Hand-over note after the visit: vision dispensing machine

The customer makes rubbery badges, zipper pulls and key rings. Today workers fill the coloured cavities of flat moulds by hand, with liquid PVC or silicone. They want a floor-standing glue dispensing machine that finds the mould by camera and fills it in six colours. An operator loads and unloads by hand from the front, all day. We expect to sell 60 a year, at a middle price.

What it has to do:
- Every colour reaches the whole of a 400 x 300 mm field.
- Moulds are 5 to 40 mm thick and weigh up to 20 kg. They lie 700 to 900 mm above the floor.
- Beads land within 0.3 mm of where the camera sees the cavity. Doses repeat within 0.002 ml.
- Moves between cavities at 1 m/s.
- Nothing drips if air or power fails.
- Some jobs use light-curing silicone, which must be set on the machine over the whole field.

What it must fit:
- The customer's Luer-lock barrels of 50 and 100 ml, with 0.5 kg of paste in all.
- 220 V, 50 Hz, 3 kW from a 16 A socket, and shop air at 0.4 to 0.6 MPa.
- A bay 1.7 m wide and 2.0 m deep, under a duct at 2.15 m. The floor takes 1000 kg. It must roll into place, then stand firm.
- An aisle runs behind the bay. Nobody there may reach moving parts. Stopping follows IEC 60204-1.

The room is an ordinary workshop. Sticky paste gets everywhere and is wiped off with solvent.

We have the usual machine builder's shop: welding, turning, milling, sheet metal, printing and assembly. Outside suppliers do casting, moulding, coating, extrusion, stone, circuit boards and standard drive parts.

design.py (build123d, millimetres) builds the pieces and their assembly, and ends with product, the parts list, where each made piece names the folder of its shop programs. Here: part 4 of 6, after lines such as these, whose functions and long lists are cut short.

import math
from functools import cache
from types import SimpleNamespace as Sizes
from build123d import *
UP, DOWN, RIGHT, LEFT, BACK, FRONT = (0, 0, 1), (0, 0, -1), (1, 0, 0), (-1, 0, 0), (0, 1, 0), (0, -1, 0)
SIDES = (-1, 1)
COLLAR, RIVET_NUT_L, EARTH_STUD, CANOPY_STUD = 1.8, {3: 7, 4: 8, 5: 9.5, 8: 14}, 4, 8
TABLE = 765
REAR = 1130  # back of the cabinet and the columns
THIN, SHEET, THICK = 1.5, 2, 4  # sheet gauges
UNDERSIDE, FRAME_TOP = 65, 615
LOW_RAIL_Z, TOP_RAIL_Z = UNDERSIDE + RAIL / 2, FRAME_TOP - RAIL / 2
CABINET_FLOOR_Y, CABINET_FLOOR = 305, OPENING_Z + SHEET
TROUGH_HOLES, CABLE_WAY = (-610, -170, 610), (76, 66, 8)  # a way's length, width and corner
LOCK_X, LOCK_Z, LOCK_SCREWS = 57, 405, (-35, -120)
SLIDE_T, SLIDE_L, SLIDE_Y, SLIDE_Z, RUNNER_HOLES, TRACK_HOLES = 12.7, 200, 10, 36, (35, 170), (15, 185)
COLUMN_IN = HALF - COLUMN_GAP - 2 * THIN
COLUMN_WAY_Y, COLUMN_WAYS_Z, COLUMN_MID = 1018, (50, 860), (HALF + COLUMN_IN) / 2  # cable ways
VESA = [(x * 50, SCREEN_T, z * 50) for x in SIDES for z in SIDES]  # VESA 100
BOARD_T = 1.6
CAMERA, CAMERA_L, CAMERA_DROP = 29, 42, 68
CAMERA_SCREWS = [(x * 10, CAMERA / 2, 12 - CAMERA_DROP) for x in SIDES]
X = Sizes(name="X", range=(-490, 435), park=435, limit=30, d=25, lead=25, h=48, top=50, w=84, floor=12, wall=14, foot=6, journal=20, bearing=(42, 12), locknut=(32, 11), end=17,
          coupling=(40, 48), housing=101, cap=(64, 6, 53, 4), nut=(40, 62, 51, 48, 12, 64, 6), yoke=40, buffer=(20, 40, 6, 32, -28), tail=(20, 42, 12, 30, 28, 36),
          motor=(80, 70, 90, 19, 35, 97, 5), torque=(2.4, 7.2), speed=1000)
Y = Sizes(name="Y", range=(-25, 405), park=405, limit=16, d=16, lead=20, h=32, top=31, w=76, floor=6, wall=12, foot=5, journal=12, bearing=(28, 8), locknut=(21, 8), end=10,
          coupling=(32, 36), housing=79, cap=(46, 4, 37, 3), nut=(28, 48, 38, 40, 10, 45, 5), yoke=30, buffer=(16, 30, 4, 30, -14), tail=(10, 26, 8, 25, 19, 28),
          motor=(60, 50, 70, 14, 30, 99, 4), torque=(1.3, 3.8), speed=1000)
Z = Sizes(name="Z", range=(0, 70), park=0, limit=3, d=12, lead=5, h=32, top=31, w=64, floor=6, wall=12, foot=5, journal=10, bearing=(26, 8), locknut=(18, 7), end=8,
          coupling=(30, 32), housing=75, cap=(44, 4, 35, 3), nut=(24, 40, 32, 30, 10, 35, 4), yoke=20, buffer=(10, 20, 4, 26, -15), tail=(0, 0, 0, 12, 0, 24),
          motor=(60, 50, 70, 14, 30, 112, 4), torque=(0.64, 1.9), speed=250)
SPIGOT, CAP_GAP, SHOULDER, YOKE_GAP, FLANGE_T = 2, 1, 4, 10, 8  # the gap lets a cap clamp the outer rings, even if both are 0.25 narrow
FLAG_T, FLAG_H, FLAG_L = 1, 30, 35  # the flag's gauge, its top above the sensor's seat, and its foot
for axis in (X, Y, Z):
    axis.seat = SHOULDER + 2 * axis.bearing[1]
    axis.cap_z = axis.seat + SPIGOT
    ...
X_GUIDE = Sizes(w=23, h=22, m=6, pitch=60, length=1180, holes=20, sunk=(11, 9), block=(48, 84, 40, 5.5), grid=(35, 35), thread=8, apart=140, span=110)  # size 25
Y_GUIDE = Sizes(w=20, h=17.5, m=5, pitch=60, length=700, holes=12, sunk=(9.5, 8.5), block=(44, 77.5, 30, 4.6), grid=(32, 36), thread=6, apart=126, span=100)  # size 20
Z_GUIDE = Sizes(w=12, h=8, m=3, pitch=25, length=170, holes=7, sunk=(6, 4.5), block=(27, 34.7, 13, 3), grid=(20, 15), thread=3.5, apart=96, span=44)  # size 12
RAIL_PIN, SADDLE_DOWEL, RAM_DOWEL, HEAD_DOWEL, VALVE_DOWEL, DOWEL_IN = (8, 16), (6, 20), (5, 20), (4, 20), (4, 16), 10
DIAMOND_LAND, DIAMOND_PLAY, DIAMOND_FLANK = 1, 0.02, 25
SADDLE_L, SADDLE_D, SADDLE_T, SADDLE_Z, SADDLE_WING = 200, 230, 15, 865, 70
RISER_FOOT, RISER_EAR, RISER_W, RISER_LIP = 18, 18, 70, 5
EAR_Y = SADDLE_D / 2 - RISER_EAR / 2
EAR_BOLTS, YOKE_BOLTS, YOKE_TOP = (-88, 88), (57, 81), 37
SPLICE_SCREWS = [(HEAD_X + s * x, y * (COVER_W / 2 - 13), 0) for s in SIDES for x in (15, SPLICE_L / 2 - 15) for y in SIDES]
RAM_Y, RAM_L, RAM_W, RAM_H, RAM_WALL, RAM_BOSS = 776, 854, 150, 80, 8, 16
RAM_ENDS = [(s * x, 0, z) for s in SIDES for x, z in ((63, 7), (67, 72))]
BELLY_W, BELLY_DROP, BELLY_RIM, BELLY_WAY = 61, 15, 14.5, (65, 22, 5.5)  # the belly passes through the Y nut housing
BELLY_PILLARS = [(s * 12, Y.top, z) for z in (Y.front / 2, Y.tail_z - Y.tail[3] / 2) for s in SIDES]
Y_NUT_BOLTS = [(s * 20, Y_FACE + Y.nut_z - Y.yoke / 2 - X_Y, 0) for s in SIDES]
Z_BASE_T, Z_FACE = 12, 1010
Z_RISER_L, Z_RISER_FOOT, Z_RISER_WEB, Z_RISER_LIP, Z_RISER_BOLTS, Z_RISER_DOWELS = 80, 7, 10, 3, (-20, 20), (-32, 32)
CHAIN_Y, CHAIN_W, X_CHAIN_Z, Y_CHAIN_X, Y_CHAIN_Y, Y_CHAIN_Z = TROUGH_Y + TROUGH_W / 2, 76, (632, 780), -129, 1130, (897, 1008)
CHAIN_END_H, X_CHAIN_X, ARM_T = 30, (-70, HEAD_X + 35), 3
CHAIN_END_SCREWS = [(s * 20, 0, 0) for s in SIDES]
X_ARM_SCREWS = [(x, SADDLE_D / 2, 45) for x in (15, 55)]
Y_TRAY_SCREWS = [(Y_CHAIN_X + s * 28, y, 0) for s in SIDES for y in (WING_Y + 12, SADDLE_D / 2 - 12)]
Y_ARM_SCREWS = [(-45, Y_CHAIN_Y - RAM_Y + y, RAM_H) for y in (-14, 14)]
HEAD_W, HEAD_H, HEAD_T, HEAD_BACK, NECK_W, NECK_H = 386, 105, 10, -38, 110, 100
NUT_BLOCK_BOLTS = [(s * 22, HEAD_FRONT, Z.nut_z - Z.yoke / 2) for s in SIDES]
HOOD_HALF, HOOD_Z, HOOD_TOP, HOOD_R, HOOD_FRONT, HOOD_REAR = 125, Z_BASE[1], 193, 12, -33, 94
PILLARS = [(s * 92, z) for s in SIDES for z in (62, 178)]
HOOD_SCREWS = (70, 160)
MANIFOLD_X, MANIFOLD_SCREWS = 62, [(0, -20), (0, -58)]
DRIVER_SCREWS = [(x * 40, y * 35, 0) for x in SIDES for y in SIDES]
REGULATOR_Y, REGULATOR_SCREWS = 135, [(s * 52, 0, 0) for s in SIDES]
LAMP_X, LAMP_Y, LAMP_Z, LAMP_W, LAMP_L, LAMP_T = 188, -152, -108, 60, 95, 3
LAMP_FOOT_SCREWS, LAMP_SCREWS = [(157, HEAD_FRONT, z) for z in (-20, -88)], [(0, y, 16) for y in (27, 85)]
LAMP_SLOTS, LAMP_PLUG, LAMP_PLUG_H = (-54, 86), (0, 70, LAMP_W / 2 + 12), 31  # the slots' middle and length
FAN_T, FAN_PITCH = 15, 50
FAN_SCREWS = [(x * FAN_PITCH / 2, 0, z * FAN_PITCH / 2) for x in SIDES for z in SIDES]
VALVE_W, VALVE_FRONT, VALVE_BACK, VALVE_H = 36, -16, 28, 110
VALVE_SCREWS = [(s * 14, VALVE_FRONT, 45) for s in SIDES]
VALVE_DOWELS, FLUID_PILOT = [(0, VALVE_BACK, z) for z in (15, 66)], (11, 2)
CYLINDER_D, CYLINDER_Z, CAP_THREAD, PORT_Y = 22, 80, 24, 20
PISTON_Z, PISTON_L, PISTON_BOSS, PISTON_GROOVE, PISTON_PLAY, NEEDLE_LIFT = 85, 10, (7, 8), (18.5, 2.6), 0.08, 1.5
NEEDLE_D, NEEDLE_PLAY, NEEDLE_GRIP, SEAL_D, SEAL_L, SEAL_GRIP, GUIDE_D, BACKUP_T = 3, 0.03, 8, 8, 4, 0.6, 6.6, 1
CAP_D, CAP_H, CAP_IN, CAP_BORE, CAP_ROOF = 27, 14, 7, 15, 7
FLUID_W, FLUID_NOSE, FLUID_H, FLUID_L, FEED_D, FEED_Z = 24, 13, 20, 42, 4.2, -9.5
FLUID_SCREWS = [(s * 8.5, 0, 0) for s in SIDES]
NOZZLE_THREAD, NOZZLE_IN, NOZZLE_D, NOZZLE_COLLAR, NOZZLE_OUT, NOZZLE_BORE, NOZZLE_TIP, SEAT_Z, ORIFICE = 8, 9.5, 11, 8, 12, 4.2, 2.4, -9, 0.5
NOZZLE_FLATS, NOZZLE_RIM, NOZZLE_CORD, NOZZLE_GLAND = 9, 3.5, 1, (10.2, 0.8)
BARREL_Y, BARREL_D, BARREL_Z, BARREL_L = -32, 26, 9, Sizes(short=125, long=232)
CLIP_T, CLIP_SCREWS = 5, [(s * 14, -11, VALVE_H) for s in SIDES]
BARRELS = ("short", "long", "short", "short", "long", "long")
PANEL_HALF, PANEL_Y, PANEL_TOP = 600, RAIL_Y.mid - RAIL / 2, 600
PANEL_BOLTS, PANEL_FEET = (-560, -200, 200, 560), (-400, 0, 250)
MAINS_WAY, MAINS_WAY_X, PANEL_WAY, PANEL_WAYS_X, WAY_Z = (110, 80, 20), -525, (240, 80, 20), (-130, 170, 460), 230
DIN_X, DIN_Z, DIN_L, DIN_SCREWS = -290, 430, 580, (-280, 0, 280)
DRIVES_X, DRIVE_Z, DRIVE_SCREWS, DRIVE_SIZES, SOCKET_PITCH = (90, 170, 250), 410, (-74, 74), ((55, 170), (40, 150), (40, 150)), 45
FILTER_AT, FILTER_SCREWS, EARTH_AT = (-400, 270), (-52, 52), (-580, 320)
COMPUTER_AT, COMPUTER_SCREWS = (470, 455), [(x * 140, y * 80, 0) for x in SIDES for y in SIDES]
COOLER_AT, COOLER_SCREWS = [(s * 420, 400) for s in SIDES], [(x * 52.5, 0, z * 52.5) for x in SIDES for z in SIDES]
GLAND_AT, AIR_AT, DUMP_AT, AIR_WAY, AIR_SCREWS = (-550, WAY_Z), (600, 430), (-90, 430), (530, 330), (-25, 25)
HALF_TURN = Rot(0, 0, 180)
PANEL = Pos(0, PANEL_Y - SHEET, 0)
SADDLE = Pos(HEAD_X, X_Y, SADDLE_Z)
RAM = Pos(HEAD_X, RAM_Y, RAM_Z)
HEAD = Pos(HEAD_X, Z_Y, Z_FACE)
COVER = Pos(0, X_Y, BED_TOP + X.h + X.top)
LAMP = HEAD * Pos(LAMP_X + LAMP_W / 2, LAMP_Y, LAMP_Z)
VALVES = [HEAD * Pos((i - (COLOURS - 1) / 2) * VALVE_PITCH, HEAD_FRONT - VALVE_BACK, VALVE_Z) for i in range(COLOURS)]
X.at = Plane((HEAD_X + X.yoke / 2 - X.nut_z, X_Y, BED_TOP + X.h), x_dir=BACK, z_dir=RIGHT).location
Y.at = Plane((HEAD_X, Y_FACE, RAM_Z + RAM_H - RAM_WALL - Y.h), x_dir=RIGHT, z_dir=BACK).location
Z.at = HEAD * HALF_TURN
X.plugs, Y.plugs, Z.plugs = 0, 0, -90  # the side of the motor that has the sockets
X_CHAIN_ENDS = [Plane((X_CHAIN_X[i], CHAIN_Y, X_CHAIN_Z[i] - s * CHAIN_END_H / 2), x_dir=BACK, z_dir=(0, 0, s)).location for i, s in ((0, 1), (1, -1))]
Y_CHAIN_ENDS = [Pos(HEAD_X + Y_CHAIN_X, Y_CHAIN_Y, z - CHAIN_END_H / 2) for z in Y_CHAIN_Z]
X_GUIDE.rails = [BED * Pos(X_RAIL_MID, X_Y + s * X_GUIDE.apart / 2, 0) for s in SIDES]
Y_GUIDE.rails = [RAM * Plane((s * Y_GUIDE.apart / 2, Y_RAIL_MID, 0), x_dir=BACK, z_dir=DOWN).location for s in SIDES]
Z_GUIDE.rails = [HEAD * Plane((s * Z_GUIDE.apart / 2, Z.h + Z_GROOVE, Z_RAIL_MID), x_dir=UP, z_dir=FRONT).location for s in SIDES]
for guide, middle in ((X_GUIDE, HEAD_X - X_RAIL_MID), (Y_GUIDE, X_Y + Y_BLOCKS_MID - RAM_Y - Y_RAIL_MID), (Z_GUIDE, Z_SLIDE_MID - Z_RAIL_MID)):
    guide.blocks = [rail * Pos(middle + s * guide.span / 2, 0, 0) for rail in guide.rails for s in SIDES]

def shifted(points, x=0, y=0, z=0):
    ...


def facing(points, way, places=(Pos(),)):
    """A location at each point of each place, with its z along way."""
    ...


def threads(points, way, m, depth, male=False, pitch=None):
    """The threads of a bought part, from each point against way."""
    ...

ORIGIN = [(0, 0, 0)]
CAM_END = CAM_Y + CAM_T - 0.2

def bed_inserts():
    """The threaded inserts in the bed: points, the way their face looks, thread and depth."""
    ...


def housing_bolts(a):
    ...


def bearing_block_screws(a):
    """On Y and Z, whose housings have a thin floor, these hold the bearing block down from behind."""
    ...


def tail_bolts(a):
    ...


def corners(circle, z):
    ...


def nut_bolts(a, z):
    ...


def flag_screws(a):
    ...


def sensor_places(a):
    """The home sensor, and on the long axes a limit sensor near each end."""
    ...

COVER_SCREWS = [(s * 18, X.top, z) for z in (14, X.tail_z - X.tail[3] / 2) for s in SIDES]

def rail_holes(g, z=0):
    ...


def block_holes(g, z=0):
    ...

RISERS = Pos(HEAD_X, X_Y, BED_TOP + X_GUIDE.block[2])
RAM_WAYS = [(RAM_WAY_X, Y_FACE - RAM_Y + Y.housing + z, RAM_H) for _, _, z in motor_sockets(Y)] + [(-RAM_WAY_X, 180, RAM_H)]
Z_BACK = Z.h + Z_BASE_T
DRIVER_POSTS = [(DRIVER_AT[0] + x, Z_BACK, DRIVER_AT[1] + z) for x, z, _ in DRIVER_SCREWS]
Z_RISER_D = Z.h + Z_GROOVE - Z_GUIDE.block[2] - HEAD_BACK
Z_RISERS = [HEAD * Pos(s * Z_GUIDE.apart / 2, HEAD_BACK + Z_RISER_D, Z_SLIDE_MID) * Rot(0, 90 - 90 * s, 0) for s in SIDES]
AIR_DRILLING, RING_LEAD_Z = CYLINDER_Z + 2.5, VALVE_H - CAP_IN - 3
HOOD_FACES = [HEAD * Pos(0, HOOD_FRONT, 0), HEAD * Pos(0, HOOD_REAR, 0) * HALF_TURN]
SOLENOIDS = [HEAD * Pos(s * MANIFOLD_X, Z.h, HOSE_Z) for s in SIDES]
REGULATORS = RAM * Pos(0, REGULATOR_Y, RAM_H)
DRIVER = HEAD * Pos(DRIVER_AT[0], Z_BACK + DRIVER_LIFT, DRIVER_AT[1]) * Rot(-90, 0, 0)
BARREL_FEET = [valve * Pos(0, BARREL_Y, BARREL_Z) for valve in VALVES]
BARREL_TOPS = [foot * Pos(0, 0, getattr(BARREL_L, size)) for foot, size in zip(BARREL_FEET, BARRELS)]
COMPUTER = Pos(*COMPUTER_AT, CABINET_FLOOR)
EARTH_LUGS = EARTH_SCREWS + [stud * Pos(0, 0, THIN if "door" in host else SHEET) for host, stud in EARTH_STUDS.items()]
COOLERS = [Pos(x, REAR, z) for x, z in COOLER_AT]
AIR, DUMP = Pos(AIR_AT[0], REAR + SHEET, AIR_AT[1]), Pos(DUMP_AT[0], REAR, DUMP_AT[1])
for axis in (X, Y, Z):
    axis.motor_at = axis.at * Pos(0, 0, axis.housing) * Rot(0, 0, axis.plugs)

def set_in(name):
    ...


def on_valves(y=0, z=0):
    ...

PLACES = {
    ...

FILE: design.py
    "X rail screw": facing(rail_holes(X_GUIDE, X_GUIDE.h - X_GUIDE.sunk[1]), UP, X_GUIDE.rails),
    # Y drive
    "Y housing bolt": facing(shifted(housing_bolts(Y), y=Y.floor), BACK, [Y.at]),
    "Y bearing block screw": facing(shifted(bearing_block_screws(Y), y=-RAM_WALL), FRONT, [Y.at]),
    "Y cap screw": facing(corners(Y.cap[2], Y.cap_z + Y.cap[1]), UP, [Y.at]),
    "Y thrust inner ring": [Y.at * Pos(0, 0, SHOULDER + i * Y.bearing[1]) for i in (0, 1)],
    "Y thrust outer ring": [Y.at * Pos(0, 0, SHOULDER + i * Y.bearing[1]) for i in (0, 1)],
    "Y nut screw": facing(nut_bolts(Y, Y.nut_z - Y.yoke - Y.nut[4]), DOWN, [Y.at]),
    "Y motor screw": facing(corners(Y.motor[2], FLANGE_T), UP, [Y.motor_at]),
    "Y tail bolt": facing(shifted(tail_bolts(Y), y=Y.tail[5]), BACK, [Y.at]),
    "Y buffer": facing([(*Y.buffer[3:], 0)], DOWN, [Y.at]) + facing([(*Y.buffer[3:], Y.tail_z)], UP, [Y.at]),
    "Y sensor": sensor_places(Y),
    "Y sensor screw": facing([(0, 0, 3)], UP, sensor_places(Y)),
    "Y flag screw": facing(shifted(flag_screws(Y), z=Y.nut_z + FLAG_T), UP, [Y.at]),
    "Y rail": Y_GUIDE.rails,
    "Y block": Y_GUIDE.blocks,
    "Y rail screw": facing(rail_holes(Y_GUIDE, Y_GUIDE.h - Y_GUIDE.sunk[1]), UP, Y_GUIDE.rails),
    # Z drive
    "Z housing bolt": facing(shifted(housing_bolts(Z), y=Z.floor), BACK, [Z.at]),
    "Z bearing block screw": facing(shifted(bearing_block_screws(Z), y=-Z_BASE_T), FRONT, [Z.at]),
    "Z cap screw": facing(corners(Z.cap[2], Z.cap_z + Z.cap[1]), UP, [Z.at]),
    "Z thrust inner ring": [Z.at * Pos(0, 0, SHOULDER + i * Z.bearing[1]) for i in (0, 1)],
    "Z thrust outer ring": [Z.at * Pos(0, 0, SHOULDER + i * Z.bearing[1]) for i in (0, 1)],
    "Z nut screw": facing(nut_bolts(Z, Z.nut_z - Z.yoke - Z.nut[4]), DOWN, [Z.at]),
    "Z motor screw": facing(corners(Z.motor[2], FLANGE_T), UP, [Z.motor_at]),
    "Z tail bolt": facing(shifted(tail_bolts(Z), y=Z.tail[5]), BACK, [Z.at]),
    "Z buffer": facing([(*Z.buffer[3:], 0)], DOWN, [Z.at]) + facing([(*Z.buffer[3:], Z.tail_z)], UP, [Z.at]),
    "Z sensor": sensor_places(Z),
    "Z sensor screw": facing([(0, 0, 3)], UP, sensor_places(Z)),
    "Z flag screw": facing(shifted(flag_screws(Z), z=Z.nut_z + FLAG_T), UP, [Z.at]),
    "Z rail": Z_GUIDE.rails,
    "Z block": Z_GUIDE.blocks,
    "Z rail screw": facing(rail_holes(Z_GUIDE, Z_GUIDE.h - Z_GUIDE.sunk[1]), UP, Z_GUIDE.rails),
    # Saddle
    "X riser": [RISERS * HALF_TURN, RISERS],
    "X block screw": facing(block_holes(X_GUIDE, RISER_FOOT), UP, X_GUIDE.blocks),
    "Yoke bolt": facing([(s * x, YOKE_TOP, X.nut_z - X.yoke / 2) for s in SIDES for x in YOKE_BOLTS], BACK, [X.at]),
    "Splice screw": facing(shifted(SPLICE_SCREWS, z=THIN), UP, [COVER]),
    "X cover screw": facing(shifted(COVER_SCREWS, y=THIN), BACK, [X.at]),
    "Saddle bolt": facing([(x, s * EAR_Y, SADDLE_T - 6.5) for x in EAR_BOLTS for s in SIDES], UP, [SADDLE]),
    "Y block screw": facing(block_holes(Y_GUIDE, SADDLE_T - 6), UP, Y_GUIDE.blocks),
    "Y nut housing bolt": facing(shifted(Y_NUT_BOLTS, z=6.5), DOWN, [SADDLE]),
    "X chain arm screw": facing(shifted(X_ARM_SCREWS, y=SHEET), BACK, [RISERS]),
    "Y chain tray screw": facing(shifted(Y_TRAY_SCREWS, z=SADDLE_T + SHEET), UP, [SADDLE]),
    "X chain anchor screw": facing(shifted(CHAIN_END_SCREWS, z=-SHEET), DOWN, [X_CHAIN_ENDS[0]]),
    "X chain end screw": facing(shifted(CHAIN_END_SCREWS, z=-SHEET), DOWN, [X_CHAIN_ENDS[1]]),

    "Y chain anchor screw": facing(shifted(CHAIN_END_SCREWS, z=-SHEET), DOWN, [Y_CHAIN_ENDS[0]]),
    "Y chain end screw": facing(shifted(CHAIN_END_SCREWS, z=-ARM_T), DOWN, [Y_CHAIN_ENDS[1]]),
    # Ram
    "Ram tail screw": facing(shifted(RAM_ENDS, y=RAM_L + SHEET), BACK, [RAM]),
    "Belly pillar": facing(BELLY_PILLARS, BACK, [Y.at]),
    "Ram belly screw": facing(shifted(BELLY_PILLARS, y=BELLY_DROP + THIN), BACK, [Y.at]),
    "Y chain arm screw": facing(shifted(Y_ARM_SCREWS, z=ARM_T), UP, [RAM]),
    "Z base bolt": facing(shifted(RAM_ENDS, y=6.5 - Z_BASE_T), FRONT, [RAM]),
    "Hood screw": [p for s in SIDES for p in facing([(s * HOOD_HALF, Z.h + Z_BASE_T / 2, z) for z in HOOD_SCREWS], (s, 0, 0), [HEAD])],
    "Hood face": HOOD_FACES,
    "Hood face screw": facing([(x, -THIN, z) for x, z in PILLARS], FRONT, HOOD_FACES),
    "Front pillar": facing([(x, Z.h, z) for x, z in PILLARS], FRONT, [HEAD]),
    "Rear pillar": facing([(x, Z_BACK, z) for x, z in PILLARS], BACK, [HEAD]),
    "Solenoid bank": SOLENOIDS,
    "Solenoid screw": facing([(x, -18, z) for x, z in MANIFOLD_SCREWS], FRONT, SOLENOIDS),
    "Regulator screw": facing(shifted(REGULATOR_SCREWS, z=6), UP, [REGULATORS]),
    "Board spacer": facing(DRIVER_POSTS, BACK, [HEAD]),
    "Driver board screw": facing(shifted(DRIVER_SCREWS, z=BOARD_T), UP, [DRIVER]),
    # Head
    "Z riser": Z_RISERS,
    "Z block screw": facing(block_holes(Z_GUIDE, Z_RISER_FOOT), UP, Z_GUIDE.blocks),
    "Head bolt": facing([(0, -Z_RISER_D - HEAD_T, z) for z in Z_RISER_BOLTS], FRONT, Z_RISERS),
    "Z nut housing bolt": facing(shifted(NUT_BLOCK_BOLTS, y=5.5), FRONT, [HEAD]),
    "Valve body": VALVES,
    "Valve screw": facing(VALVE_SCREWS, FRONT, VALVES),
    "Piston": on_valves(z=PISTON_Z),
    "Piston ring": on_valves(z=PISTON_Z + PISTON_L / 2),
    "Needle": on_valves(z=-FLUID_H),
    "Valve spring": on_valves(z=PISTON_Z + PISTON_L),
    "Valve cap": on_valves(z=VALVE_H),
    "Stroke screw": on_valves(z=PISTON_Z + PISTON_L + PISTON_BOSS[1] + NEEDLE_LIFT + 25),
    "Stroke nut": on_valves(z=VALVE_H + CAP_H),
    "Air seal": on_valves(z=CYLINDER_Z - SEAL_L),
    "Paste seal": on_valves(z=FLUID_PILOT[1] - SEAL_L - BACKUP_T),
    "Backup ring": [p for z in (CYLINDER_Z - SEAL_L, FLUID_PILOT[1]) for p in on_valves(z=z - BACKUP_T)],
    "Air plug": facing([(0, VALVE_BACK - 0.2, AIR_DRILLING)], BACK, VALVES),
    "Valve fitting": on_valves(y=PORT_Y, z=VALVE_H),
    "Fluid block": VALVES,
    "Fluid block screw": facing(shifted(FLUID_SCREWS, z=-FLUID_H), DOWN, VALVES),
    "Feed plug": facing([(0, -FLUID_L, FEED_Z)], FRONT, VALVES),
    "Nozzle ring": on_valves(z=NOZZLE_GLAND[1] / 2 - FLUID_H),
    "Nozzle": on_valves(z=-FLUID_H),
    "Valve seat": on_valves(z=-FLUID_H),
    "Luer fitting": on_valves(y=BARREL_Y),
    "Barrel clip": VALVES,
    "Clip screw": facing(shifted(CLIP_SCREWS, z=CLIP_T), UP, VALVES),
    "Short barrel": [p for p, size in zip(BARREL_FEET, BARRELS) if size == "short"],
    "Long barrel": [p for p, size in zip(BARREL_FEET, BARRELS) if size == "long"],
    "Barrel adapter": BARREL_TOPS,
    "Barrel fitting": [p * Pos(0, 0, 5) for p in BARREL_TOPS],
    "Lamp bracket screw": facing(shifted(LAMP_FOOT_SCREWS, y=-LAMP_T), FRONT, [HEAD]),
    "Lamp screw": facing(shifted(LAMP_SCREWS, x=-LAMP_W / 2 - LAMP_T), LEFT, [LAMP]),
    "Fan screw": facing(shifted(FAN_SCREWS, y=-FAN_T - THIN), FRONT, [LAMP]),
    # Cabinet
    "Panel bolt": facing([(x, 0, TOP_RAIL_Z) for x in PANEL_BOLTS], FRONT, [PANEL]),
    "Panel foot screw": facing([(x, PANEL_Y - 18, CABINET_FLOOR + SHEET) for x in PANEL_FEET], UP),
    "Mounting rail screw": facing([(DIN_X + x, -1, DIN_Z) for x in DIN_SCREWS], FRONT, [PANEL]),
    "Servo drive screw": facing([(x, -4, DRIVE_Z + z) for x in DRIVES_X for z in DRIVE_SCREWS], FRONT, [PANEL]),
    "Filter screw": facing([(FILTER_AT[0], -2, FILTER_AT[1] + z) for z in FILTER_SCREWS], FRONT, [PANEL]),
    "Earth lug": EARTH_LUGS,
    "Earth washer": [lug * Pos(0, 0, 1) for lug in EARTH_LUGS],
    "Earth screw": [lug * Pos(0, 0, 1.5) for lug in EARTH_LUGS[:2]],
    "Earth nut": [lug * Pos(0, 0, 1.5) for lug in EARTH_LUGS[2:]],
    "Computer screw": facing(shifted(COMPUTER_SCREWS, z=2), UP, [COMPUTER]),
    "Cabinet fan": COOLERS,
    "Cabinet fan screw": facing(shifted(COOLER_SCREWS, y=SHEET), BACK, COOLERS),
    "Gland": facing([(x, REAR + SHEET, z) for x, z in (GLAND_AT, AIR_WAY)], BACK),
    "Gland nut": facing([(x, REAR, z) for x, z in (GLAND_AT, AIR_WAY)], FRONT),
    "Air unit screw": facing([(x, 3, 0) for x in AIR_SCREWS], BACK, [AIR]),
    "Dump valve screw": facing([(x, SHEET, 0) for x in AIR_SCREWS], BACK, [DUMP]),
    "Back panel nut": facing(shifted(COOLER_SCREWS, y=-38), FRONT, COOLERS) + facing([(x, -3, 0) for x in AIR_SCREWS], FRONT, [DUMP]),
    # Grommets
    "Panel grommet": [PANEL * Pos(x, 0, WAY_Z) * Rot(90, 0, 0) for x in PANEL_WAYS_X],
    "Trough grommet": [Pos(x, CHAIN_Y, FRAME_TOP + SHEET) for x in TROUGH_HOLES],
    "Column grommet": [Plane((-COLUMN_IN, COLUMN_WAY_Y, TABLE + z), x_dir=BACK, z_dir=RIGHT).location for z in COLUMN_WAYS_Z],
    "Ram grommet": facing(RAM_WAYS, UP, [RAM]),
    # Nuts and studs in tubes and sheets
    "M3 rivet nut": set_in("M3 rivet nut"),
    "M4 rivet nut": set_in("M4 rivet nut"),
    "M5 rivet nut": set_in("M5 rivet nut"),
    "M8 rivet nut": set_in("M8 rivet nut"),
    "M3 press nut": set_in("M3 press nut"),
    "M4 press nut": set_in("M4 press nut"),
    "Earth stud": set_in("Earth stud"),
    "Canopy stud": set_in("Canopy stud"),
    # Dowels
    "Saddle dowel": set_in("Saddle dowel"),
    "Saddle diamond dowel": set_in("Saddle diamond dowel"),
    "Block dowel": set_in("Block dowel"),
    "Ram dowel": set_in("Ram dowel"),
    "Ram diamond dowel": set_in("Ram diamond dowel"),
    "Head dowel": set_in("Head dowel"),
    "Head diamond dowel": set_in("Head diamond dowel"),
    "Valve dowel": set_in("Valve dowel"),
    "Valve diamond dowel": set_in("Valve diamond dowel"),
}

WHITE, DARK, ORANGE = "#d3d5cc paint", "#3a3c40 paint", "#e8690f paint"
S235, DC01, ALU, STAINLESS = "mild steel S235", "steel DC01", "aluminium 6061-T6", "stainless steel 304"
CUTTING_STEEL, CUTTING_STAINLESS = "free-cutting steel 11SMnPb30", "stainless steel 303"
BUTTON_THREAD = threads(ORIGIN, UP, 19, 16, male=True, pitch=1)
CONTROL_THREAD = threads(ORIGIN, UP, 22, 14, male=True, pitch=1)
DRIVE_FITTINGS = "with 24 V control supply, safe torque off, quick-stop and limit inputs, braking resistor and dynamic brake"


def made(folder, material, finish, **more):
    return {"folder": folder, "material": material, "finish": finish, **more}


def bought(name, finish=None, material=None, grams=None, **more):
    return {"bought": name, **({"finish": finish, "material": material, "grams": grams} if finish else {}), **more}


def pillar_threads(length):
    return threads(ORIGIN, UP, 4, 5, male=True) + threads([(0, 0, length)], UP, 4, 10)


def rivet_nut(m, grams):
    return bought(f"flush steel rivet nut M{m}", "zinc steel", "steel", grams, threads=threads([(0, 0, -RIVET_NUT_L[m])], DOWN, m, 1.1 * m))


def dowel(d, length):
    return bought(f"ISO2338 {d}x{length}")


def diamond_dowel(d, length, grams):
    return bought(f"hardened and ground diamond dowel pin with p6 shank and {d - DIAMOND_PLAY:g} head, {d}x{length}", "steel", "steel", grams)


def every(*names):
    """All copies of these pieces; a name with a number is that copy alone."""
    return [copy for name in names for copy in ([name] if name[-1].isdigit() else [f"{name}-{i + 1}" for i in range(len(PLACES.get(name, [0])))])]


def copies(place, shape):
    return [p * shape for p in place]


PIECES = {
    # Base
    "Sole bar": made("sole_bar", S235, WHITE),
    "Front leg": made("front_leg", S235, WHITE),
    "Middle leg": made("middle_leg", S235, WHITE),
    "Rear leg": made("rear_leg", S235, WHITE),
    "Side rail": made("side_rail", S235, WHITE),
    "Left rim": made("left_rim", S235, WHITE),
    "Right rim": made("right_rim", S235, WHITE),
    "Door sill": made("door_sill", S235, WHITE),
    "Floor rail": made("floor_rail", S235, WHITE),
    "Bed rail": made("bed_rail", S235, WHITE),
    "Panel rail": made("panel_rail", S235, WHITE),
    "Stile": made("stile", S235, WHITE),
    "Door post": made("door_post", S235, WHITE),
    "Side panel": made("side_panel", DC01, WHITE),
    "Knee panel": made("knee_panel", DC01, WHITE),
    "Cabinet floor": made("cabinet_floor", DC01, WHITE),
    "Chain trough": made("chain_trough", DC01, WHITE),
    "Levelling foot": bought("levelling foot M16 x 110, 80 mm base", "zinc steel", "steel", 480, threads=threads([(0, 0, 110)], UP, 16, 72, male=True)),
    "Foot nut": bought("ISO4035 M16"),
    "Caster fork": bought("low twin-race machine caster 54 x 50, 350 kg, stem M12", "black paint", "steel", 300, threads=threads([(0, 0, 22)], UP, 12, 22, male=True)),
    "Caster wheel": bought("low twin-race machine caster 54 x 50, 350 kg, stem M12", "black plastic", "PA6", 140),
    "Caster axle head": bought("low twin-race machine caster 54 x 50, 350 kg, stem M12", "zinc steel", "steel", 8),
    "Back panel": made("back_panel", DC01, WHITE),
    "Back panel screw": bought("ISO7380 M5x12"),
    # Doors
    "Left door": made("left_door", DC01, DARK),
    "Right door": made("right_door", DC01, DARK),
    "Door washer": bought("nylon thrust washer 6.2 x 12 x 2", "white plastic", "PA6", 0.2),
    "Door pivot": bought("socket shoulder screw 6 x 4, M5 x 10", "blackened steel", "steel", 4, threads=threads(ORIGIN, UP, 5, 10, male=True)),
    "Lock case": bought("swing-handle cabinet lock, 158 mm, keyed", "black plastic", "zinc", 110, threads=threads([(0, 0, z) for z in LOCK_SCREWS], BACK, 4, 6)),
    "Lock barrel": bought("swing-handle cabinet lock, 158 mm, keyed", "chrome", "zinc", 25),
    "Lock handle": bought("swing-handle cabinet lock, 158 mm, keyed", "black plastic", "zinc", 90, threads=threads([(0, CAM_END, 0)], BACK, 5, 12)),
    "Lock cam": made("lock_cam", S235, "zinc steel"),
    "Cam screw": bought("ISO7380 M5x10"),
    "Lock screw": bought("ISO7380 M4x6"),
    "Door catch": bought("magnetic door catch, 40 N", "black plastic", "ABS", 25),
    "Catch screw": bought("ISO7380 M3x12"),
    # Console
    "Console floor": made("console_floor", DC01, WHITE),
    "Fascia": made("fascia", DC01, WHITE),
    "Pod": made("pod", DC01, WHITE),
    "Deck": made("deck", DC01, WHITE),
    "Recess": made("recess", DC01, WHITE),
    "Console bolt": bought("ISO4762 M8x16"),
    "Recess plate": made("recess_plate", DC01, WHITE),
    "Recess screw": bought("ISO7380 M3x6"),
    "Left pod plate": made("left_pod_plate", STAINLESS, "stainless steel"),
    "Right pod plate": made("right_pod_plate", STAINLESS, "stainless steel"),
    "Pod screw": bought("ISO7380 M4x6"),
    "Steel button": bought("push button 19 mm, 24 V 2 A", "stainless steel", "steel", 18, threads=BUTTON_THREAD),
    "Green button": bought("lit push button 19 mm, 24 V 2 A, green", "#19e08a plastic", "steel", 18, threads=BUTTON_THREAD),
    "Black button": bought("push button 19 mm, 24 V 2 A, black", "black plastic", "steel", 18, threads=BUTTON_THREAD),
    "Button nut": bought("panel nut M19 x 1", "zinc steel", "steel", 3, threads=threads(ORIGIN, DOWN, 19, 3, pitch=1)),
    "Stop disc": bought("backing disc for an emergency stop, 60 mm", "#e8c410 plastic", "PC", 3),
    "Stop button": bought("emergency stop actuator, 40 mm mushroom, turn to release", "#c4142c plastic", "PC", 40, threads=CONTROL_THREAD),
    "Isolator": bought("mains isolator actuator 60 x 60, lockable", "#f0a810 plastic", "PC", 50, threads=CONTROL_THREAD),
    "Isolator knob": bought("mains isolator actuator 60 x 60, lockable", "#d01818 plastic", "PC", 20),
    "Stop contacts": bought("contact block, two positive-break contacts, 24 V 6 A", "black plastic", "PA6-GF30 V0", 45, threads=threads(ORIGIN, DOWN, 22, 14, pitch=1)),
    "Isolator contacts": bought("load switch, two poles, 230 V 25 A", "black plastic", "PA6-GF30 V0", 110, threads=threads(ORIGIN, DOWN, 22, 14, pitch=1)),
    "Ledge": bought("polished black granite slab 1054 x 240 x 12", "#0c0d12 plastic", "granite", 8500),
    "Drawer": made("drawer", DC01, ORANGE),
    "Drawer front": made("drawer_front", DC01, ORANGE),
    "Slide web": made("slide_web", DC01, WHITE),
    "Slide track": bought("ball drawer slide 27 x 200, travel 150, with hold-in detent", "zinc steel", "steel", 130),
    "Slide runner": bought("ball drawer slide 27 x 200, travel 150, with hold-in detent", "zinc steel", "steel", 80, threads=threads([(0, y, 0) for y in RUNNER_HOLES], LEFT, 4, 7)),
    "Track screw": bought("ISO7380 M4x6"),
    "Runner screw": bought("ISO7380 M4x6"),
    "Keyboard": bought("washable cordless keyboard", "#b4bac6 plastic", "ABS", 750),
    "Mouse pad": bought("mouse pad 168 x 190", "#262a34 rubber", "rubber", 50),
    "Mouse": bought("cordless mouse", "#1c1e26 plastic", "ABS", 85),
    # Table
    "Bed pad": made("bed_pad", S235, "zinc steel"),
    "Bed": bought("lapped black marble machine bed 1356 x 770 x 120 with bonded inserts", "#15171c plastic", "marble", 338000, threads=[t for insert in bed_inserts() for t in threads(*insert)]),
    "Bed bolt": bought("ISO4762 M12x50"),
    "Rail pin": dowel(*RAIL_PIN),
    "Table mat": made("table_mat", "rubber NBR", "#454c58 rubber"),
    "Inlay": made("inlay", STAINLESS, "stainless steel"),
    "Plate base": made("plate_base", "acetal (POM)", "black plastic"),
    "Work plate": made("work_plate", ALU, "aluminium"),
    "Plate screw": bought("ISO4762 M6x40"),
    "Purge tray": made("purge_tray", STAINLESS, "stainless steel"),
    "Purge tray end": made("purge_tray_end", STAINLESS, "stainless steel"),
    # Columns and walls
    "Outer skin": made("outer_skin", DC01, WHITE),
    "Inner skin": made("inner_skin", DC01, WHITE),
    "Column edge": made("column_edge", DC01, WHITE),
    "Column cover": made("column_cover", DC01, DARK),
    "Column cover screw": bought("ISO7380 M4x10"),
    "Column spine": made("column_spine", S235, WHITE),
    "Front post": made("front_post", S235, WHITE),
    "Rear post": made("rear_post", S235, WHITE),
    "Post shoe": made("post_shoe", S235, WHITE),
    "Column bolt": bought("ISO4762 M8x20"),
    "Mirror cover": made("mirror_cover", STAINLESS, "#434b57 paint"),
    "Mirror screw": bought("ISO7380 M4x10"),
    "Monitor wall": made("monitor_wall", DC01, WHITE),
    "Monitor bracket": made("monitor_bracket", DC01, WHITE),
    "Wall screw": bought("ISO7380 M5x12"),
    "Monitor": bought("open-frame monitor 29.5 inch, 24 V 35 W, HDMI, VESA 100", "black plastic", "ABS", 3600, threads=threads(VESA, BACK, 4, 10)),
    "Screen": bought("open-frame monitor 29.5 inch, 24 V 35 W, HDMI, VESA 100", "#c6c2d6 plastic", "glass", 1400),
    "Monitor screw": bought("ISO7380 M4x10"),
    "Left blanking plate": made("left_blanking_plate", DC01, WHITE),
    "Right blanking plate": made("right_blanking_plate", DC01, WHITE),
    "Blanking screw": bought("ISO7380 M4x6"),
    "Rear wall": made("rear_wall", DC01, WHITE),
    "Rear wall screw": bought("ISO7380 M5x12"),
    # Rear guard
    "Left guard cheek": made("left_guard_cheek", DC01, WHITE),
    "Right guard cheek": made("right_guard_cheek", DC01, WHITE),
    "Guard deck": made("guard_deck", DC01, WHITE),
    "Guard screw": bought("ISO4762 M5x14"),
    "Side pane": made("side_pane", "PC", "clear"),
    "Rear pane": made("rear_pane", "PC", "clear"),
    "Pane screw": bought("ISO7380 M5x16"),
    # Canopy
    "Canopy floor": made("canopy_floor", S235, WHITE),
    "Canopy front": made("canopy_front", DC01, WHITE),
    "Canopy side": made("canopy_side", DC01, WHITE),
    "Canopy lid": made("canopy_lid", DC01, WHITE),
    "Canopy hatch": made("canopy_hatch", DC01, WHITE),
    "Hatch screw": bought("ISO7380 M4x10"),
    "Light tray": made("light_tray", DC01, WHITE),
    "Canopy nut": bought("ISO4032 M8"),
    "Diffuser": made("diffuser", "acrylic", "#fbfcff plastic"),
    "Diffuser strip": made("diffuser_strip", ALU, "aluminium"),
    "Diffuser screw": bought("ISO7380 M4x16"),
    "LED board": made("led_board", "FR4", "white plastic"),
    "LED board screw": bought("ISO7380 M3x6"),
    "Camera hanger": made("camera_hanger", ALU, "black anodised aluminium"),
    "Hanger screw": bought("ISO4762 M4x16"),
    "Camera": bought("20 megapixel GigE camera, 1 inch sensor, C-mount, power over Ethernet 3 W", "black anodised aluminium", "aluminium", 90, threads=threads(CAMERA_SCREWS, BACK, 3, 5) + threads([(0, 0, -CAMERA_DROP)], DOWN, 25.4, 6, pitch=0.794)),
    "Camera screw": bought("ISO4762 M3x12"),
    "Lens": bought("low-distortion lens 20 mm, C-mount, with locking focus and iris", "black anodised aluminium", "aluminium", 80, threads=threads([(0, 0, 4)], UP, 25.4, 4, male=True, pitch=0.794)),
    # X drive
    "X drive housing": made("x_drive_housing", ALU, "aluminium"),
    "X housing bolt": bought("ISO4762 M6x25"),
    "X bearing cap": made("x_bearing_cap", CUTTING_STEEL, "blackened steel"),
    "X cap screw": bought("ISO4762 M4x16"),
    "X thrust inner ring": bought("angular-contact ball bearing 7004 AC, 20 x 42 x 12", "steel", "steel", 22),
    "X thrust outer ring": bought("angular-contact ball bearing 7004 AC, 20 x 42 x 12", "steel", "steel", 46),
    "X ball screw": bought("ball screw 25 x 25, C5, with flanged nut and machined ends", "steel", "steel", 3900, threads=threads([(0, 0, X.coupling_z - 1)], UP, X.journal, X.locknut[1] + 2, male=True, pitch=1)),
    "X ball nut": bought("ball screw 25 x 25, C5, with flanged nut and machined ends", "steel", "steel", 520),
    "X nut housing": made("x_nut_housing", ALU, "aluminium"),
    "X nut screw": bought("ISO4762 M6x25"),
    "X locknut": bought(f"bearing locknut M{X.journal} x 1", "blackened steel", "steel", 36, threads=threads(ORIGIN, DOWN, X.journal, X.locknut[1], pitch=1)),
    "X coupling": bought(f"disc coupling with clamp hubs, bores {X.end} and {X.motor[3]}", "aluminium", "aluminium", 130),
    "X motor": bought("AC servo motor 220 V 750 W, 2.4 N m, 3000 rpm, 17 bit encoder", "black paint", "steel", 1900),
    "X rotor": bought("AC servo motor 220 V 750 W, 2.4 N m, 3000 rpm, 17 bit encoder", "steel", "steel", 450),
    "X motor screw": bought("ISO4762 M5x16"),
    "X tail block": made("x_tail_block", ALU, "aluminium"),
    "X tail bolt": bought("ISO4762 M6x50"),
    "X tail inner ring": bought("BEARING 6004"),
    "X tail outer ring": bought("BEARING 6004"),
    "X circlip": bought(f"circlip DIN 471 for a shaft of {X.tail[0]}", "blackened steel", "spring steel", 1.2, flexible=True),
    "X buffer": bought(f"polyurethane stop buffer {X.buffer[0]} x {X.buffer[1]} on a steel stud", "#d9a520 plastic", "steel", 22, threads=threads(ORIGIN, UP, X.buffer[2], 1.5 * X.buffer[2], male=True)),
    "X sensor": bought("flat inductive proximity sensor, 24 V 15 mA, 4 mm range", "#e0a020 plastic", "PBT-GF30", 8),
    "X sensor screw": bought("ISO7380 M3x10"),
    "X flag": made("sensor_flag", DC01, "zinc steel"),
    "X flag screw": bought("ISO7380 M3x6"),
    "X rail": bought("profile rail size 25, hardened and ground", "steel", "steel", 3790),
    "X block": bought("sealed ball block for a profile rail size 25", "steel", "steel", 510, threads=threads(block_holes(X_GUIDE), UP, X_GUIDE.m, X_GUIDE.thread)),
    "X rail screw": bought("ISO4762 M6x25"),
    # Y drive
    "Y drive housing": made("y_drive_housing", ALU, "aluminium"),
    "Y housing bolt": bought("ISO4762 M5x14"),
    "Y bearing block screw": bought("ISO4762 M5x16"),
    "Y bearing cap": made("y_bearing_cap", CUTTING_STEEL, "blackened steel"),
    "Y cap screw": bought("ISO4762 M3x12"),
    "Y thrust inner ring": bought("angular-contact ball bearing 7001 AC, 12 x 28 x 8", "steel", "steel", 7),
    "Y thrust outer ring": bought("angular-contact ball bearing 7001 AC, 12 x 28 x 8", "steel", "steel", 14),
    "Y ball screw": bought("ball screw 16 x 20, C5, with flanged nut and machined ends", "steel", "steel", 830, threads=threads([(0, 0, Y.coupling_z - 1)], UP, Y.journal, Y.locknut[1] + 2, male=True, pitch=1)),
    "Y ball nut": bought("ball screw 16 x 20, C5, with flanged nut and machined ends", "steel", "steel", 190),
    "Y nut housing": made("y_nut_housing", ALU, "aluminium"),
    "Y nut screw": bought("ISO4762 M5x20"),
    "Y locknut": bought(f"bearing locknut M{Y.journal} x 1", "blackened steel", "steel", 12, threads=threads(ORIGIN, DOWN, Y.journal, Y.locknut[1], pitch=1)),
    "Y coupling": bought(f"disc coupling with clamp hubs, bores {Y.end} and {Y.motor[3]}", "aluminium", "aluminium", 60),
    "Y motor": bought("AC servo motor 220 V 400 W, 1.3 N m, 3000 rpm, 17 bit encoder", "black paint", "steel", 1000),
    "Y rotor": bought("AC servo motor 220 V 400 W, 1.3 N m, 3000 rpm, 17 bit encoder", "steel", "steel", 220),
    "Y motor screw": bought("ISO4762 M4x14"),
    "Y tail block": made("y_tail_block", ALU, "aluminium"),
    "Y tail bolt": bought("ISO4762 M5x35"),
    "Y tail inner ring": bought("BEARING 6000"),
    "Y tail outer ring": bought("BEARING 6000"),
    "Y circlip": bought(f"circlip DIN 471 for a shaft of {Y.tail[0]}", "blackened steel", "spring steel", 0.4, flexible=True),
    "Y buffer": bought(f"polyurethane stop buffer {Y.buffer[0]} x {Y.buffer[1]} on a steel stud", "#d9a520 plastic", "steel", 10, threads=threads(ORIGIN, UP, Y.buffer[2], 1.5 * Y.buffer[2], male=True)),
    "Y sensor": bought("flat inductive proximity sensor, 24 V 15 mA, 4 mm range", "#e0a020 plastic", "PBT-GF30", 8),
    "Y sensor screw": bought("ISO7380 M3x10"),
    "Y flag": made("sensor_flag", DC01, "zinc steel"),
    "Y flag screw": bought("ISO7380 M3x6"),
    "Y rail": bought("profile rail size 20, hardened and ground", "steel", "steel", 1550),
    "Y block": bought("sealed ball block for a profile rail size 20", "steel", "steel", 300, threads=threads(block_holes(Y_GUIDE), UP, Y_GUIDE.m, Y_GUIDE.thread)),
    "Y rail screw": bought("ISO4762 M5x20"),
    # Z drive
    "Z drive housing": made("z_drive_housing", ALU, "aluminium"),
    "Z housing bolt": bought("ISO4762 M5x16"),
    "Z bearing block screw": bought("ISO4762 M5x20"),
    "Z bearing cap": made("z_bearing_cap", CUTTING_STEEL, "blackened steel"),
    "Z cap screw": bought("ISO4762 M3x12"),
    "Z thrust inner ring": bought("angular-contact ball bearing 7000 AC, 10 x 26 x 8", "steel", "steel", 6),
    "Z thrust outer ring": bought("angular-contact ball bearing 7000 AC, 10 x 26 x 8", "steel", "steel", 13),
    "Z ball screw": bought("ball screw 12 x 5, C5, with flanged nut and machined ends", "steel", "steel", 140, threads=threads([(0, 0, Z.coupling_z - 1)], UP, Z.journal, Z.locknut[1] + 2, male=True, pitch=1)),
    "Z ball nut": bought("ball screw 12 x 5, C5, with flanged nut and machined ends", "steel", "steel", 110),
    "Z nut housing": made("z_nut_housing", ALU, "aluminium"),
    "Z nut screw": bought("ISO4762 M4x18"),
    "Z locknut": bought(f"bearing locknut M{Z.journal} x 1", "blackened steel", "steel", 8, threads=threads(ORIGIN, DOWN, Z.journal, Z.locknut[1], pitch=1)),
    "Z coupling": bought(f"disc coupling with clamp hubs, bores {Z.end} and {Z.motor[3]}", "aluminium", "aluminium", 48),
    "Z motor": bought("AC servo motor 220 V 200 W, 0.64 N m, with 24 V spring-applied brake, 3000 rpm, 17 bit encoder", "black paint", "steel", 1150),
    "Z rotor": bought("AC servo motor 220 V 200 W, 0.64 N m, with 24 V spring-applied brake, 3000 rpm, 17 bit encoder", "steel", "steel", 150),
    "Z motor screw": bought("ISO4762 M4x14"),
    "Z tail block": made("z_tail_block", ALU, "aluminium"),
    "Z tail bolt": bought("ISO4762 M4x35"),
    "Z buffer": bought(f"polyurethane stop buffer {Z.buffer[0]} x {Z.buffer[1]} on a steel stud", "#d9a520 plastic", "steel", 4, threads=threads(ORIGIN, UP, Z.buffer[2], 1.5 * Z.buffer[2], male=True)),
    "Z sensor": bought("flat inductive proximity sensor, 24 V 15 mA, 4 mm range", "#e0a020 plastic", "PBT-GF30", 8),
    "Z sensor screw": bought("ISO7380 M3x10"),
    "Z flag": made("sensor_flag", DC01, "zinc steel"),
    "Z flag screw": bought("ISO7380 M3x6"),
    "Z rail": bought("profile rail size 12, hardened and ground", "steel", "steel", 110),
    "Z block": bought("sealed ball block for a profile rail size 12", "steel", "steel", 34, threads=threads(block_holes(Z_GUIDE), UP, Z_GUIDE.m, Z_GUIDE.thread)),
    "Z rail screw": bought("ISO4762 M3x12"),
    # Saddle
    "X riser": made("x_riser", ALU, "aluminium"),
    "X block screw": bought("ISO4762 M6x25"),
    "Yoke bolt": bought("ISO4762 M6x40"),
    "Left X cover": made("left_x_cover", DC01, WHITE),
    "Right X cover": made("right_x_cover", DC01, WHITE),
    "Cover splice": made("cover_splice", S235, "zinc steel"),
    "Splice screw": bought("ISO7380 M4x6"),
    "X cover screw": bought("ISO7380 M4x8"),
    "Saddle plate": made("saddle_plate", ALU, "aluminium"),
    "Saddle bolt": bought("ISO4762 M6x20"),
    "Y block screw": bought("ISO4762 M5x14"),
    "Y nut housing bolt": bought("ISO4762 M6x20"),
    "X chain arm": made("x_chain_arm", DC01, "zinc steel"),
    "X chain arm screw": bought("ISO4762 M5x10"),
    "Y chain tray": made("y_chain_tray", DC01, DARK),
    "Y chain tray screw": bought("ISO7380 M5x12"),
    "X chain anchor": bought("end link of an energy chain 18 x 66, with strain relief and threaded metal sockets", "black plastic", "PA6-GF30", 30, threads=threads(CHAIN_END_SCREWS, DOWN, 4, 7)),
    "X chain anchor screw": bought("ISO7380 M4x8"),
    "X chain end": bought("end link of an energy chain 18 x 66, with strain relief and threaded metal sockets", "black plastic", "PA6-GF30", 30, threads=threads(CHAIN_END_SCREWS, DOWN, 4, 7)),
    "X chain end screw": bought("ISO7380 M4x8"),
    "Y chain anchor": bought("end link of an energy chain 18 x 66, with strain relief and threaded metal sockets", "black plastic", "PA6-GF30", 30, threads=threads(CHAIN_END_SCREWS, DOWN, 4, 7)),
    "Y chain anchor screw": bought("ISO7380 M4x8"),
    "Y chain end": bought("end link of an energy chain 18 x 66, with strain relief and threaded metal sockets", "black plastic", "PA6-GF30", 30, threads=threads(CHAIN_END_SCREWS, DOWN, 4, 7)),
    "Y chain end screw": bought("ISO7380 M4x8"),
    # Ram
    "Ram": made("ram", "aluminium 6063-T6", "aluminium"),
    "Ram tail": made("ram_tail", DC01, WHITE),
    "Ram tail screw": bought("ISO7380 M6x12"),
    "Ram belly": made("ram_belly", DC01, WHITE),
    "Belly pillar": bought(f"hexagon pillar M4 x {BELLY_DROP}, male and female", "zinc steel", "steel", 4, threads=pillar_threads(BELLY_DROP)),
    "Ram belly screw": bought("ISO7380 M4x8"),
    "Y chain arm": made("y_chain_arm", S235, "zinc steel"),
    "Y chain arm screw": bought("ISO4762 M5x10"),
    "Z base": made("z_base", ALU, "aluminium"),
    "Z base bolt": bought("ISO4762 M6x16"),
    "Hood": made("hood", DC01, WHITE),
    "Hood screw": bought("ISO7380 M4x8"),
    "Hood face": made("hood_face", DC01, WHITE),
    "Hood face screw": bought("ISO7380 M4x8"),
    "Front pillar": bought("hexagon pillar M4 x 65, male and female", "zinc steel", "steel", 21, threads=pillar_threads(Z.h - HOOD_FRONT)),
    "Rear pillar": bought("hexagon pillar M4 x 50, male and female", "zinc steel", "steel", 16, threads=pillar_threads(HOOD_REAR - Z_BACK)),
    "Solenoid bank": bought("manifold with three fast 3/2 solenoid valves, 24 V 4 W each", "#30343a plastic", "aluminium", 260),
    "Solenoid screw": bought("ISO4762 M4x25"),
    "Regulator bank": bought("manifold with six electro-pneumatic regulators with pressure sensors, 0.005 to 0.5 MPa, 24 V 0.7 A, RS-485", "#d8d8d8 plastic", "aluminium", 620),
    "Regulator screw": bought("ISO4762 M4x14"),
    "Driver board": made("driver_board", "FR4", "green plastic"),
    "Board spacer": bought("nylon spacer 3.2 x 6 x 6", "white plastic", "PA6", 0.2),
    "Driver board screw": bought("ISO7380 M3x16"),
    # Head
    "Z riser": made("z_riser", ALU, "aluminium"),
    "Z block screw": bought("ISO4762 M3x10"),
    "Head plate": made("head_plate", ALU, "aluminium"),
    "Head bolt": bought("ISO4762 M5x20"),
    "Z nut housing bolt": bought("ISO4762 M5x16"),
    "Valve body": made("valve_body", ALU, "black anodised aluminium"),
    "Valve screw": bought("ISO4762 M4x50"),
    "Piston": made("piston", CUTTING_STAINLESS, "stainless steel"),
    "Piston ring": bought("ORING 18x2"),  # greased, and squeezed 12%
    "Needle": bought("ground carbide valve needle 2.97 x 120, lapped 90 degree point", "steel", "tungsten carbide", 12),
    "Valve spring": made("valve_spring", "spring steel", "steel"),
    "Valve cap": made("valve_cap", CUTTING_STAINLESS, "stainless steel", threads=threads([(0, 0, -2)], UP, CAP_THREAD, CAP_IN - 2, male=True, pitch=1)),
    "Stroke screw": bought("ISO4026 M6x25"),
    "Stroke nut": bought("ISO4035 M6"),
    "Air seal": bought("FKM rod seal 3 x 8 x 4", "black rubber", "rubber FKM", 0.25),
    "Paste seal": bought("FKM rod seal 3 x 8 x 4", "black rubber", "rubber FKM", 0.25),
    "Backup ring": bought("PTFE backup ring 3 x 8 x 1", "white plastic", "PTFE", 0.08),
    "Air plug": bought("ISO4026 M4x4"),
    "Valve fitting": bought("push-in air fitting M5 for 6 mm tube", "nickel", "brass", 5, threads=threads(ORIGIN, UP, 5, 4, male=True)),
    "Fluid block": made("fluid_block", CUTTING_STAINLESS, "stainless steel", threads=threads([(0, 0, NOZZLE_GLAND[1] - FLUID_H)], DOWN, NOZZLE_THREAD, NOZZLE_IN + 1 - NOZZLE_GLAND[1], pitch=1)),
    "Fluid block screw": bought("ISO4762 M3x25"),
    "Feed plug": bought("ISO4026 M5x5"),
    "Nozzle ring": bought("FKM O-ring 8 x 1", "black rubber", "rubber FKM", 0.04),
    "Nozzle": made("nozzle", CUTTING_STAINLESS, "stainless steel", threads=threads([(0, 0, NOZZLE_IN)], UP, NOZZLE_THREAD, NOZZLE_IN - 1.5, male=True, pitch=1)),
    "Valve seat": bought("lapped carbide valve seat 4.15 x 2, bore 0.8", "steel", "tungsten carbide", 0.4),
    "Luer fitting": bought("Luer lock fitting, female to M5", "stainless steel", "stainless steel 316", 5, threads=threads(ORIGIN, UP, 5, 4, male=True) + threads([(0, 0, BARREL_Z + 6)], UP, 7.8, 6, male=True, pitch=2.5)),
    "Barrel clip": made("barrel_clip", "acetal (POM)", "black plastic"),
    "Clip screw": bought("ISO7380 M3x10"),
    "Short barrel": bought("dispensing barrel 50 ml with Luer lock", "clear", "PP", 14, threads=threads(ORIGIN, DOWN, 7.8, 6, pitch=2.5)),
    "Long barrel": bought("dispensing barrel 100 ml with Luer lock", "clear", "PP", 26, threads=threads(ORIGIN, DOWN, 7.8, 6, pitch=2.5)),
    "White paste": bought("liquid PVC, white", "#e6e8e6 plastic", "PVC", 25, prop=True),
    "Yellow paste": bought("liquid PVC, yellow", "#f2c200 plastic", "PVC", 90, prop=True),
    "Blue paste": bought("liquid PVC, blue", "#0a5ad8 plastic", "PVC", 38, prop=True),
    "Green paste": bought("liquid PVC, green", "#00a06e plastic", "PVC", 25, prop=True),
    "Sky blue paste": bought("liquid PVC, sky blue", "#38a0f5 plastic", "PVC", 33, prop=True),
    "Red paste": bought("liquid PVC, red", "#d0102a plastic", "PVC", 80, prop=True),
    "Barrel adapter": bought("twist-lock air adapter for a dispensing barrel, with O-ring", "#d4d4d8 plastic", "acetal (POM)", 14, threads=threads([(0, 0, 5)], UP, 5, 6)),
    "Barrel fitting": bought("push-in air fitting M5 for 4 mm tube", "nickel", "brass", 5, threads=threads(ORIGIN, UP, 5, 4, male=True)),
    "Lamp bracket": made("lamp_bracket", STAINLESS, "stainless steel"),
    "Lamp bracket screw": bought("ISO4762 M4x10"),
    "Lamp": bought("LED spot curing head 24 V 10 W with heat sink", "black anodised aluminium", "aluminium", 560, threads=threads(FAN_SCREWS, FRONT, 3, 10) + threads(shifted(LAMP_SCREWS, x=-LAMP_W / 2), LEFT, 4, 8) + threads([LAMP_PLUG], UP, 12, 7, pitch=1)),
    "Lamp screw": bought("ISO7380 M4x10"),
    "Lamp fitting": bought("circular connector M12 x 1 with cable clamp, two poles, 24 V 5 A", "nickel", "brass", 24, threads=threads(ORIGIN, UP, 12, 6, male=True, pitch=1)),
    "Lamp fan": bought("fan 60 x 15, 24 V 1.5 W", "#22222c plastic", "PBT-GF30", 32),
    "Fan guard": bought("wire finger guard for a 60 mm fan", "chrome", "steel", 7),
    "Fan screw": bought("ISO7380 M3x25"),
    # Cabinet
    "Electrical plate": made("electrical_plate", "galvanised steel DX51D", "zinc steel"),
    "Panel bolt": bought("ISO7380 M5x12"),
    "Panel foot screw": bought("ISO7380 M4x8"),
    "Mounting rail": bought("mounting rail EN 60715, 35 x 7.5 x 580", "zinc steel", "steel", 190),
    "Mounting rail screw": bought("ISO7380 M4x6"),

    "Terminal row": bought("row of finger-safe rail terminals with earth terminals and cover, 4 mm2, 32 A", "#9a9ea2 plastic", "PC V0", 180),
    "Breaker": bought("circuit breaker, two poles, 230 V C16", "#eeeeee plastic", "PC V0", 240),
    "Contactor": bought("contactor 230 V 25 A with mirror contact, coil 24 V", "#3a3d42 plastic", "PC V0", 480),
    "Stop relay": bought("two-channel emergency stop relay, 24 V, with monitored reset, three instant and three delayed contacts of 6 A", "#f0c800 plastic", "PC V0", 360),
    "Control supply": bought("power supply 230 V to 24 V 10 A, 240 W", "#b8bcc0 plastic", "PC V0", 1000),
    "Light supply": bought("power supply 230 V to 24 V 5 A, 120 W", "#b8bcc0 plastic", "PC V0", 600),
    "Dimmer": bought("LED dimmer 24 V 4 A", "#2a2c30 plastic", "PC V0", 110),
    "IO module": bought("EtherCAT module, 24 V, with 32 inputs, two separately fed groups of 8 outputs, and RS-485", "#2f7d4a plastic", "PC V0", 260),
    "Fuse row": bought("five fuse terminals for 24 V, with fuses of 4, 2, 6.3, 2 and 1 A", "#9a9ea2 plastic", "PC V0", 90),
    "X servo drive": bought("EtherCAT servo drive 220 V 750 W, 5.5 A, 17 A peak, " + DRIVE_FITTINGS, "#34373d plastic", "PC V0", 1300),
    "Y servo drive": bought("EtherCAT servo drive 220 V 400 W, 2.8 A, 9 A peak, " + DRIVE_FITTINGS, "#34373d plastic", "PC V0", 800),
    "Z servo drive": bought("EtherCAT servo drive 220 V 200 W, 1.6 A, 6 A peak, brake output, " + DRIVE_FITTINGS, "#34373d plastic", "PC V0", 800),
    "Servo drive screw": bought("ISO4762 M4x10"),
    "Mains filter": bought("mains filter 250 V 20 A", "nickel", "steel", 420),
    "Filter screw": bought("ISO7380 M4x8"),
    "Earth lug": bought("ring terminal M4 for the earth wire, 2.5 mm2", "brass", "copper", 1.2),
    "Earth washer": bought("toothed lock washer DIN 6798 A 4.3", "zinc steel", "steel", 0.1),
    "Earth screw": bought("ISO4762 M4x8"),
    "Earth nut": bought("ISO4032 M4"),
    "Computer": bought("fanless industrial computer with EtherCAT motion card, 24 V 90 W", "#50545c paint", "aluminium", 5200),
    "Computer screw": bought("ISO7380 M4x8"),
    "Cabinet fan": bought("filter fan 120 x 38, 24 V 5 W, with finger guards", "black plastic", "PBT-GF30", 260),
    "Cabinet fan screw": bought("ISO4762 M4x45"),
    "Gland": bought("cable gland M20 x 1.5, clamping 6 to 12", "black plastic", "PA6", 12, threads=threads(ORIGIN, UP, 20, 9, male=True, pitch=1.5)),
    "Gland nut": bought("gland locknut M20 x 1.5", "black plastic", "PA6", 2, threads=threads(ORIGIN, DOWN, 20, 5, pitch=1.5)),
    "Mains plug": bought("mains plug IEC 60309, 230 V 16 A", "#1f5fbf plastic", "PA6", 130),
    "Filter regulator": bought("air filter regulator with shut-off and gauge, 0.4 to 0.6 MPa", "#c8ccd0 paint", "aluminium", 380),
    "Dump valve": bought("air dump valve with pressure switch, 24 V 3 W", "#3a3d42 paint", "aluminium", 310),
    "Air unit screw": bought("ISO4762 M4x8"),
    "Dump valve screw": bought("ISO4762 M4x10"),
    "Back panel nut": bought("ISO4032 M4"),
    # Grommets
    "Mains grommet": bought("rubber edge trim, cut to length for a window 110 x 80", "black rubber", "rubber EPDM", 4),
    "Panel grommet": bought("rubber edge trim, cut to length for a window 240 x 80", "black rubber", "rubber EPDM", 8),
    "Trough grommet": bought("rubber edge trim, cut to length for a window 76 x 66", "black rubber", "rubber EPDM", 3.5),
    "Column grommet": bought("rubber edge trim, cut to length for a window 76 x 66", "black rubber", "rubber EPDM", 3.3),
    "Canopy grommet": bought("rubber edge trim, cut to length for a window 50 x 18", "black rubber", "rubber EPDM", 1.8),
    "Tray grommet": bought("rubber edge trim, cut to length for a window 84 x 62", "black rubber", "rubber EPDM", 3.5),
    "Ram grommet": bought("rubber grommet for a hole of 16 in a wall of 9", "black rubber", "rubber EPDM", 1.1),
    # Nuts and studs in tubes and sheets
    "M3 rivet nut": rivet_nut(3, 0.6),
    "M4 rivet nut": rivet_nut(4, 1),
    "M5 rivet nut": rivet_nut(5, 1.3),
    "M8 rivet nut": rivet_nut(8, 4.8),
    "M3 press nut": bought("hexagon press nut M3 with knurled collar, for 2 mm sheet", "zinc steel", "steel", 0.5, threads=threads([(0, 0, 3)], UP, 3, 3 + COLLAR)),
    "M4 press nut": bought("hexagon press nut M4 with knurled collar, for 2 mm sheet", "zinc steel", "steel", 0.8, threads=threads([(0, 0, 3.2)], UP, 4, 3.2 + COLLAR)),
    "Earth stud": bought("STUD M4x8"),
    "Canopy stud": bought("flush self-clinching stud M8 x 20 with knurled neck", "zinc steel", "steel", 7, threads=threads([(0, 0, 20)], UP, CANOPY_STUD, 20 - THICK, male=True)),
    # Dowels
    "Saddle dowel": dowel(*SADDLE_DOWEL),
    "Saddle diamond dowel": diamond_dowel(*SADDLE_DOWEL, 3.2),
    "Block dowel": dowel(*SADDLE_DOWEL),
    "Ram dowel": dowel(*RAM_DOWEL),
    "Ram diamond dowel": diamond_dowel(*RAM_DOWEL, 2.3),
    "Head dowel": dowel(*HEAD_DOWEL),
    "Head diamond dowel": diamond_dowel(*HEAD_DOWEL, 1.5),
    "Valve dowel": dowel(*VALVE_DOWEL),
    "Valve diamond dowel": diamond_dowel(*VALVE_DOWEL, 1.3),
}

BODIES = {
    "frame": [],
    "left door": every("Left door", "Earth lug-6", "Earth washer-6", "Earth nut-4", "Earth stud-4"),
    "right door": every("Right door", "Lock case", "Lock barrel", "Lock screw", "Earth lug-7", "Earth washer-7", "Earth nut-5", "Earth stud-5"),
    "lock": every("Lock handle", "Lock cam", "Cam screw"),
    "drawer": every("Drawer", "Drawer front", "Slide runner", "Runner screw"),
    "X screw": every("X thrust inner ring", "X ball screw", "X locknut", "X coupling", "X rotor", "X tail inner ring", "X circlip"),
    "saddle": every("X ball nut", "X nut housing", "X nut screw", "X flag", "X flag screw", "X block", "Y ball nut", "Y nut housing", "Y nut screw", "Y flag",
        "Y flag screw", "Y block", "X riser", "X block screw", "Yoke bolt", "Saddle plate", "Saddle bolt", "Y block screw", "Y nut housing bolt", "X chain arm",
        "X chain arm screw", "Y chain tray", "Y chain tray screw", "X chain end", "X chain end screw", "Y chain anchor", "Y chain anchor screw", "Tray grommet",
        "Saddle dowel", "Saddle diamond dowel", "Block dowel"),
    "ram": every("Y drive housing", "Y housing bolt", "Y bearing cap", "Y cap screw", "Y thrust outer ring", "Y motor", "Y motor screw", "Y tail block", "Y tail bolt",
        "Y tail outer ring", "Y buffer", "Y sensor", "Y sensor screw", "Y rail", "Y rail screw", "Z drive housing", "Z housing bolt", "Z bearing cap", "Z cap screw",
        "Z thrust outer ring", "Z motor", "Z motor screw", "Z tail block", "Z tail bolt", "Z buffer", "Z sensor", "Z sensor screw", "Z rail", "Z rail screw",
        "Y chain end", "Y chain end screw", "Ram", "Ram tail", "Ram tail screw", "Ram belly", "Ram belly screw", "Y chain arm", "Y chain arm screw", "Z base",
        "Z base bolt", "Hood", "Hood screw", "Hood face", "Hood face screw", "Front pillar", "Rear pillar", "Solenoid bank", "Solenoid screw", "Regulator bank",
        "Regulator screw", "Driver board", "Board spacer", "Driver board screw", "Earth lug-2", "Earth washer-2", "Earth screw-2", "Ram grommet",
        "Y bearing block screw", "Z bearing block screw", "Belly pillar", "Ram dowel", "Ram diamond dowel"),
    "Y screw": every("Y thrust inner ring", "Y ball screw", "Y locknut", "Y coupling", "Y rotor", "Y tail inner ring", "Y circlip"),
    "Z screw": every("Z thrust inner ring", "Z ball screw", "Z locknut", "Z coupling", "Z rotor"),
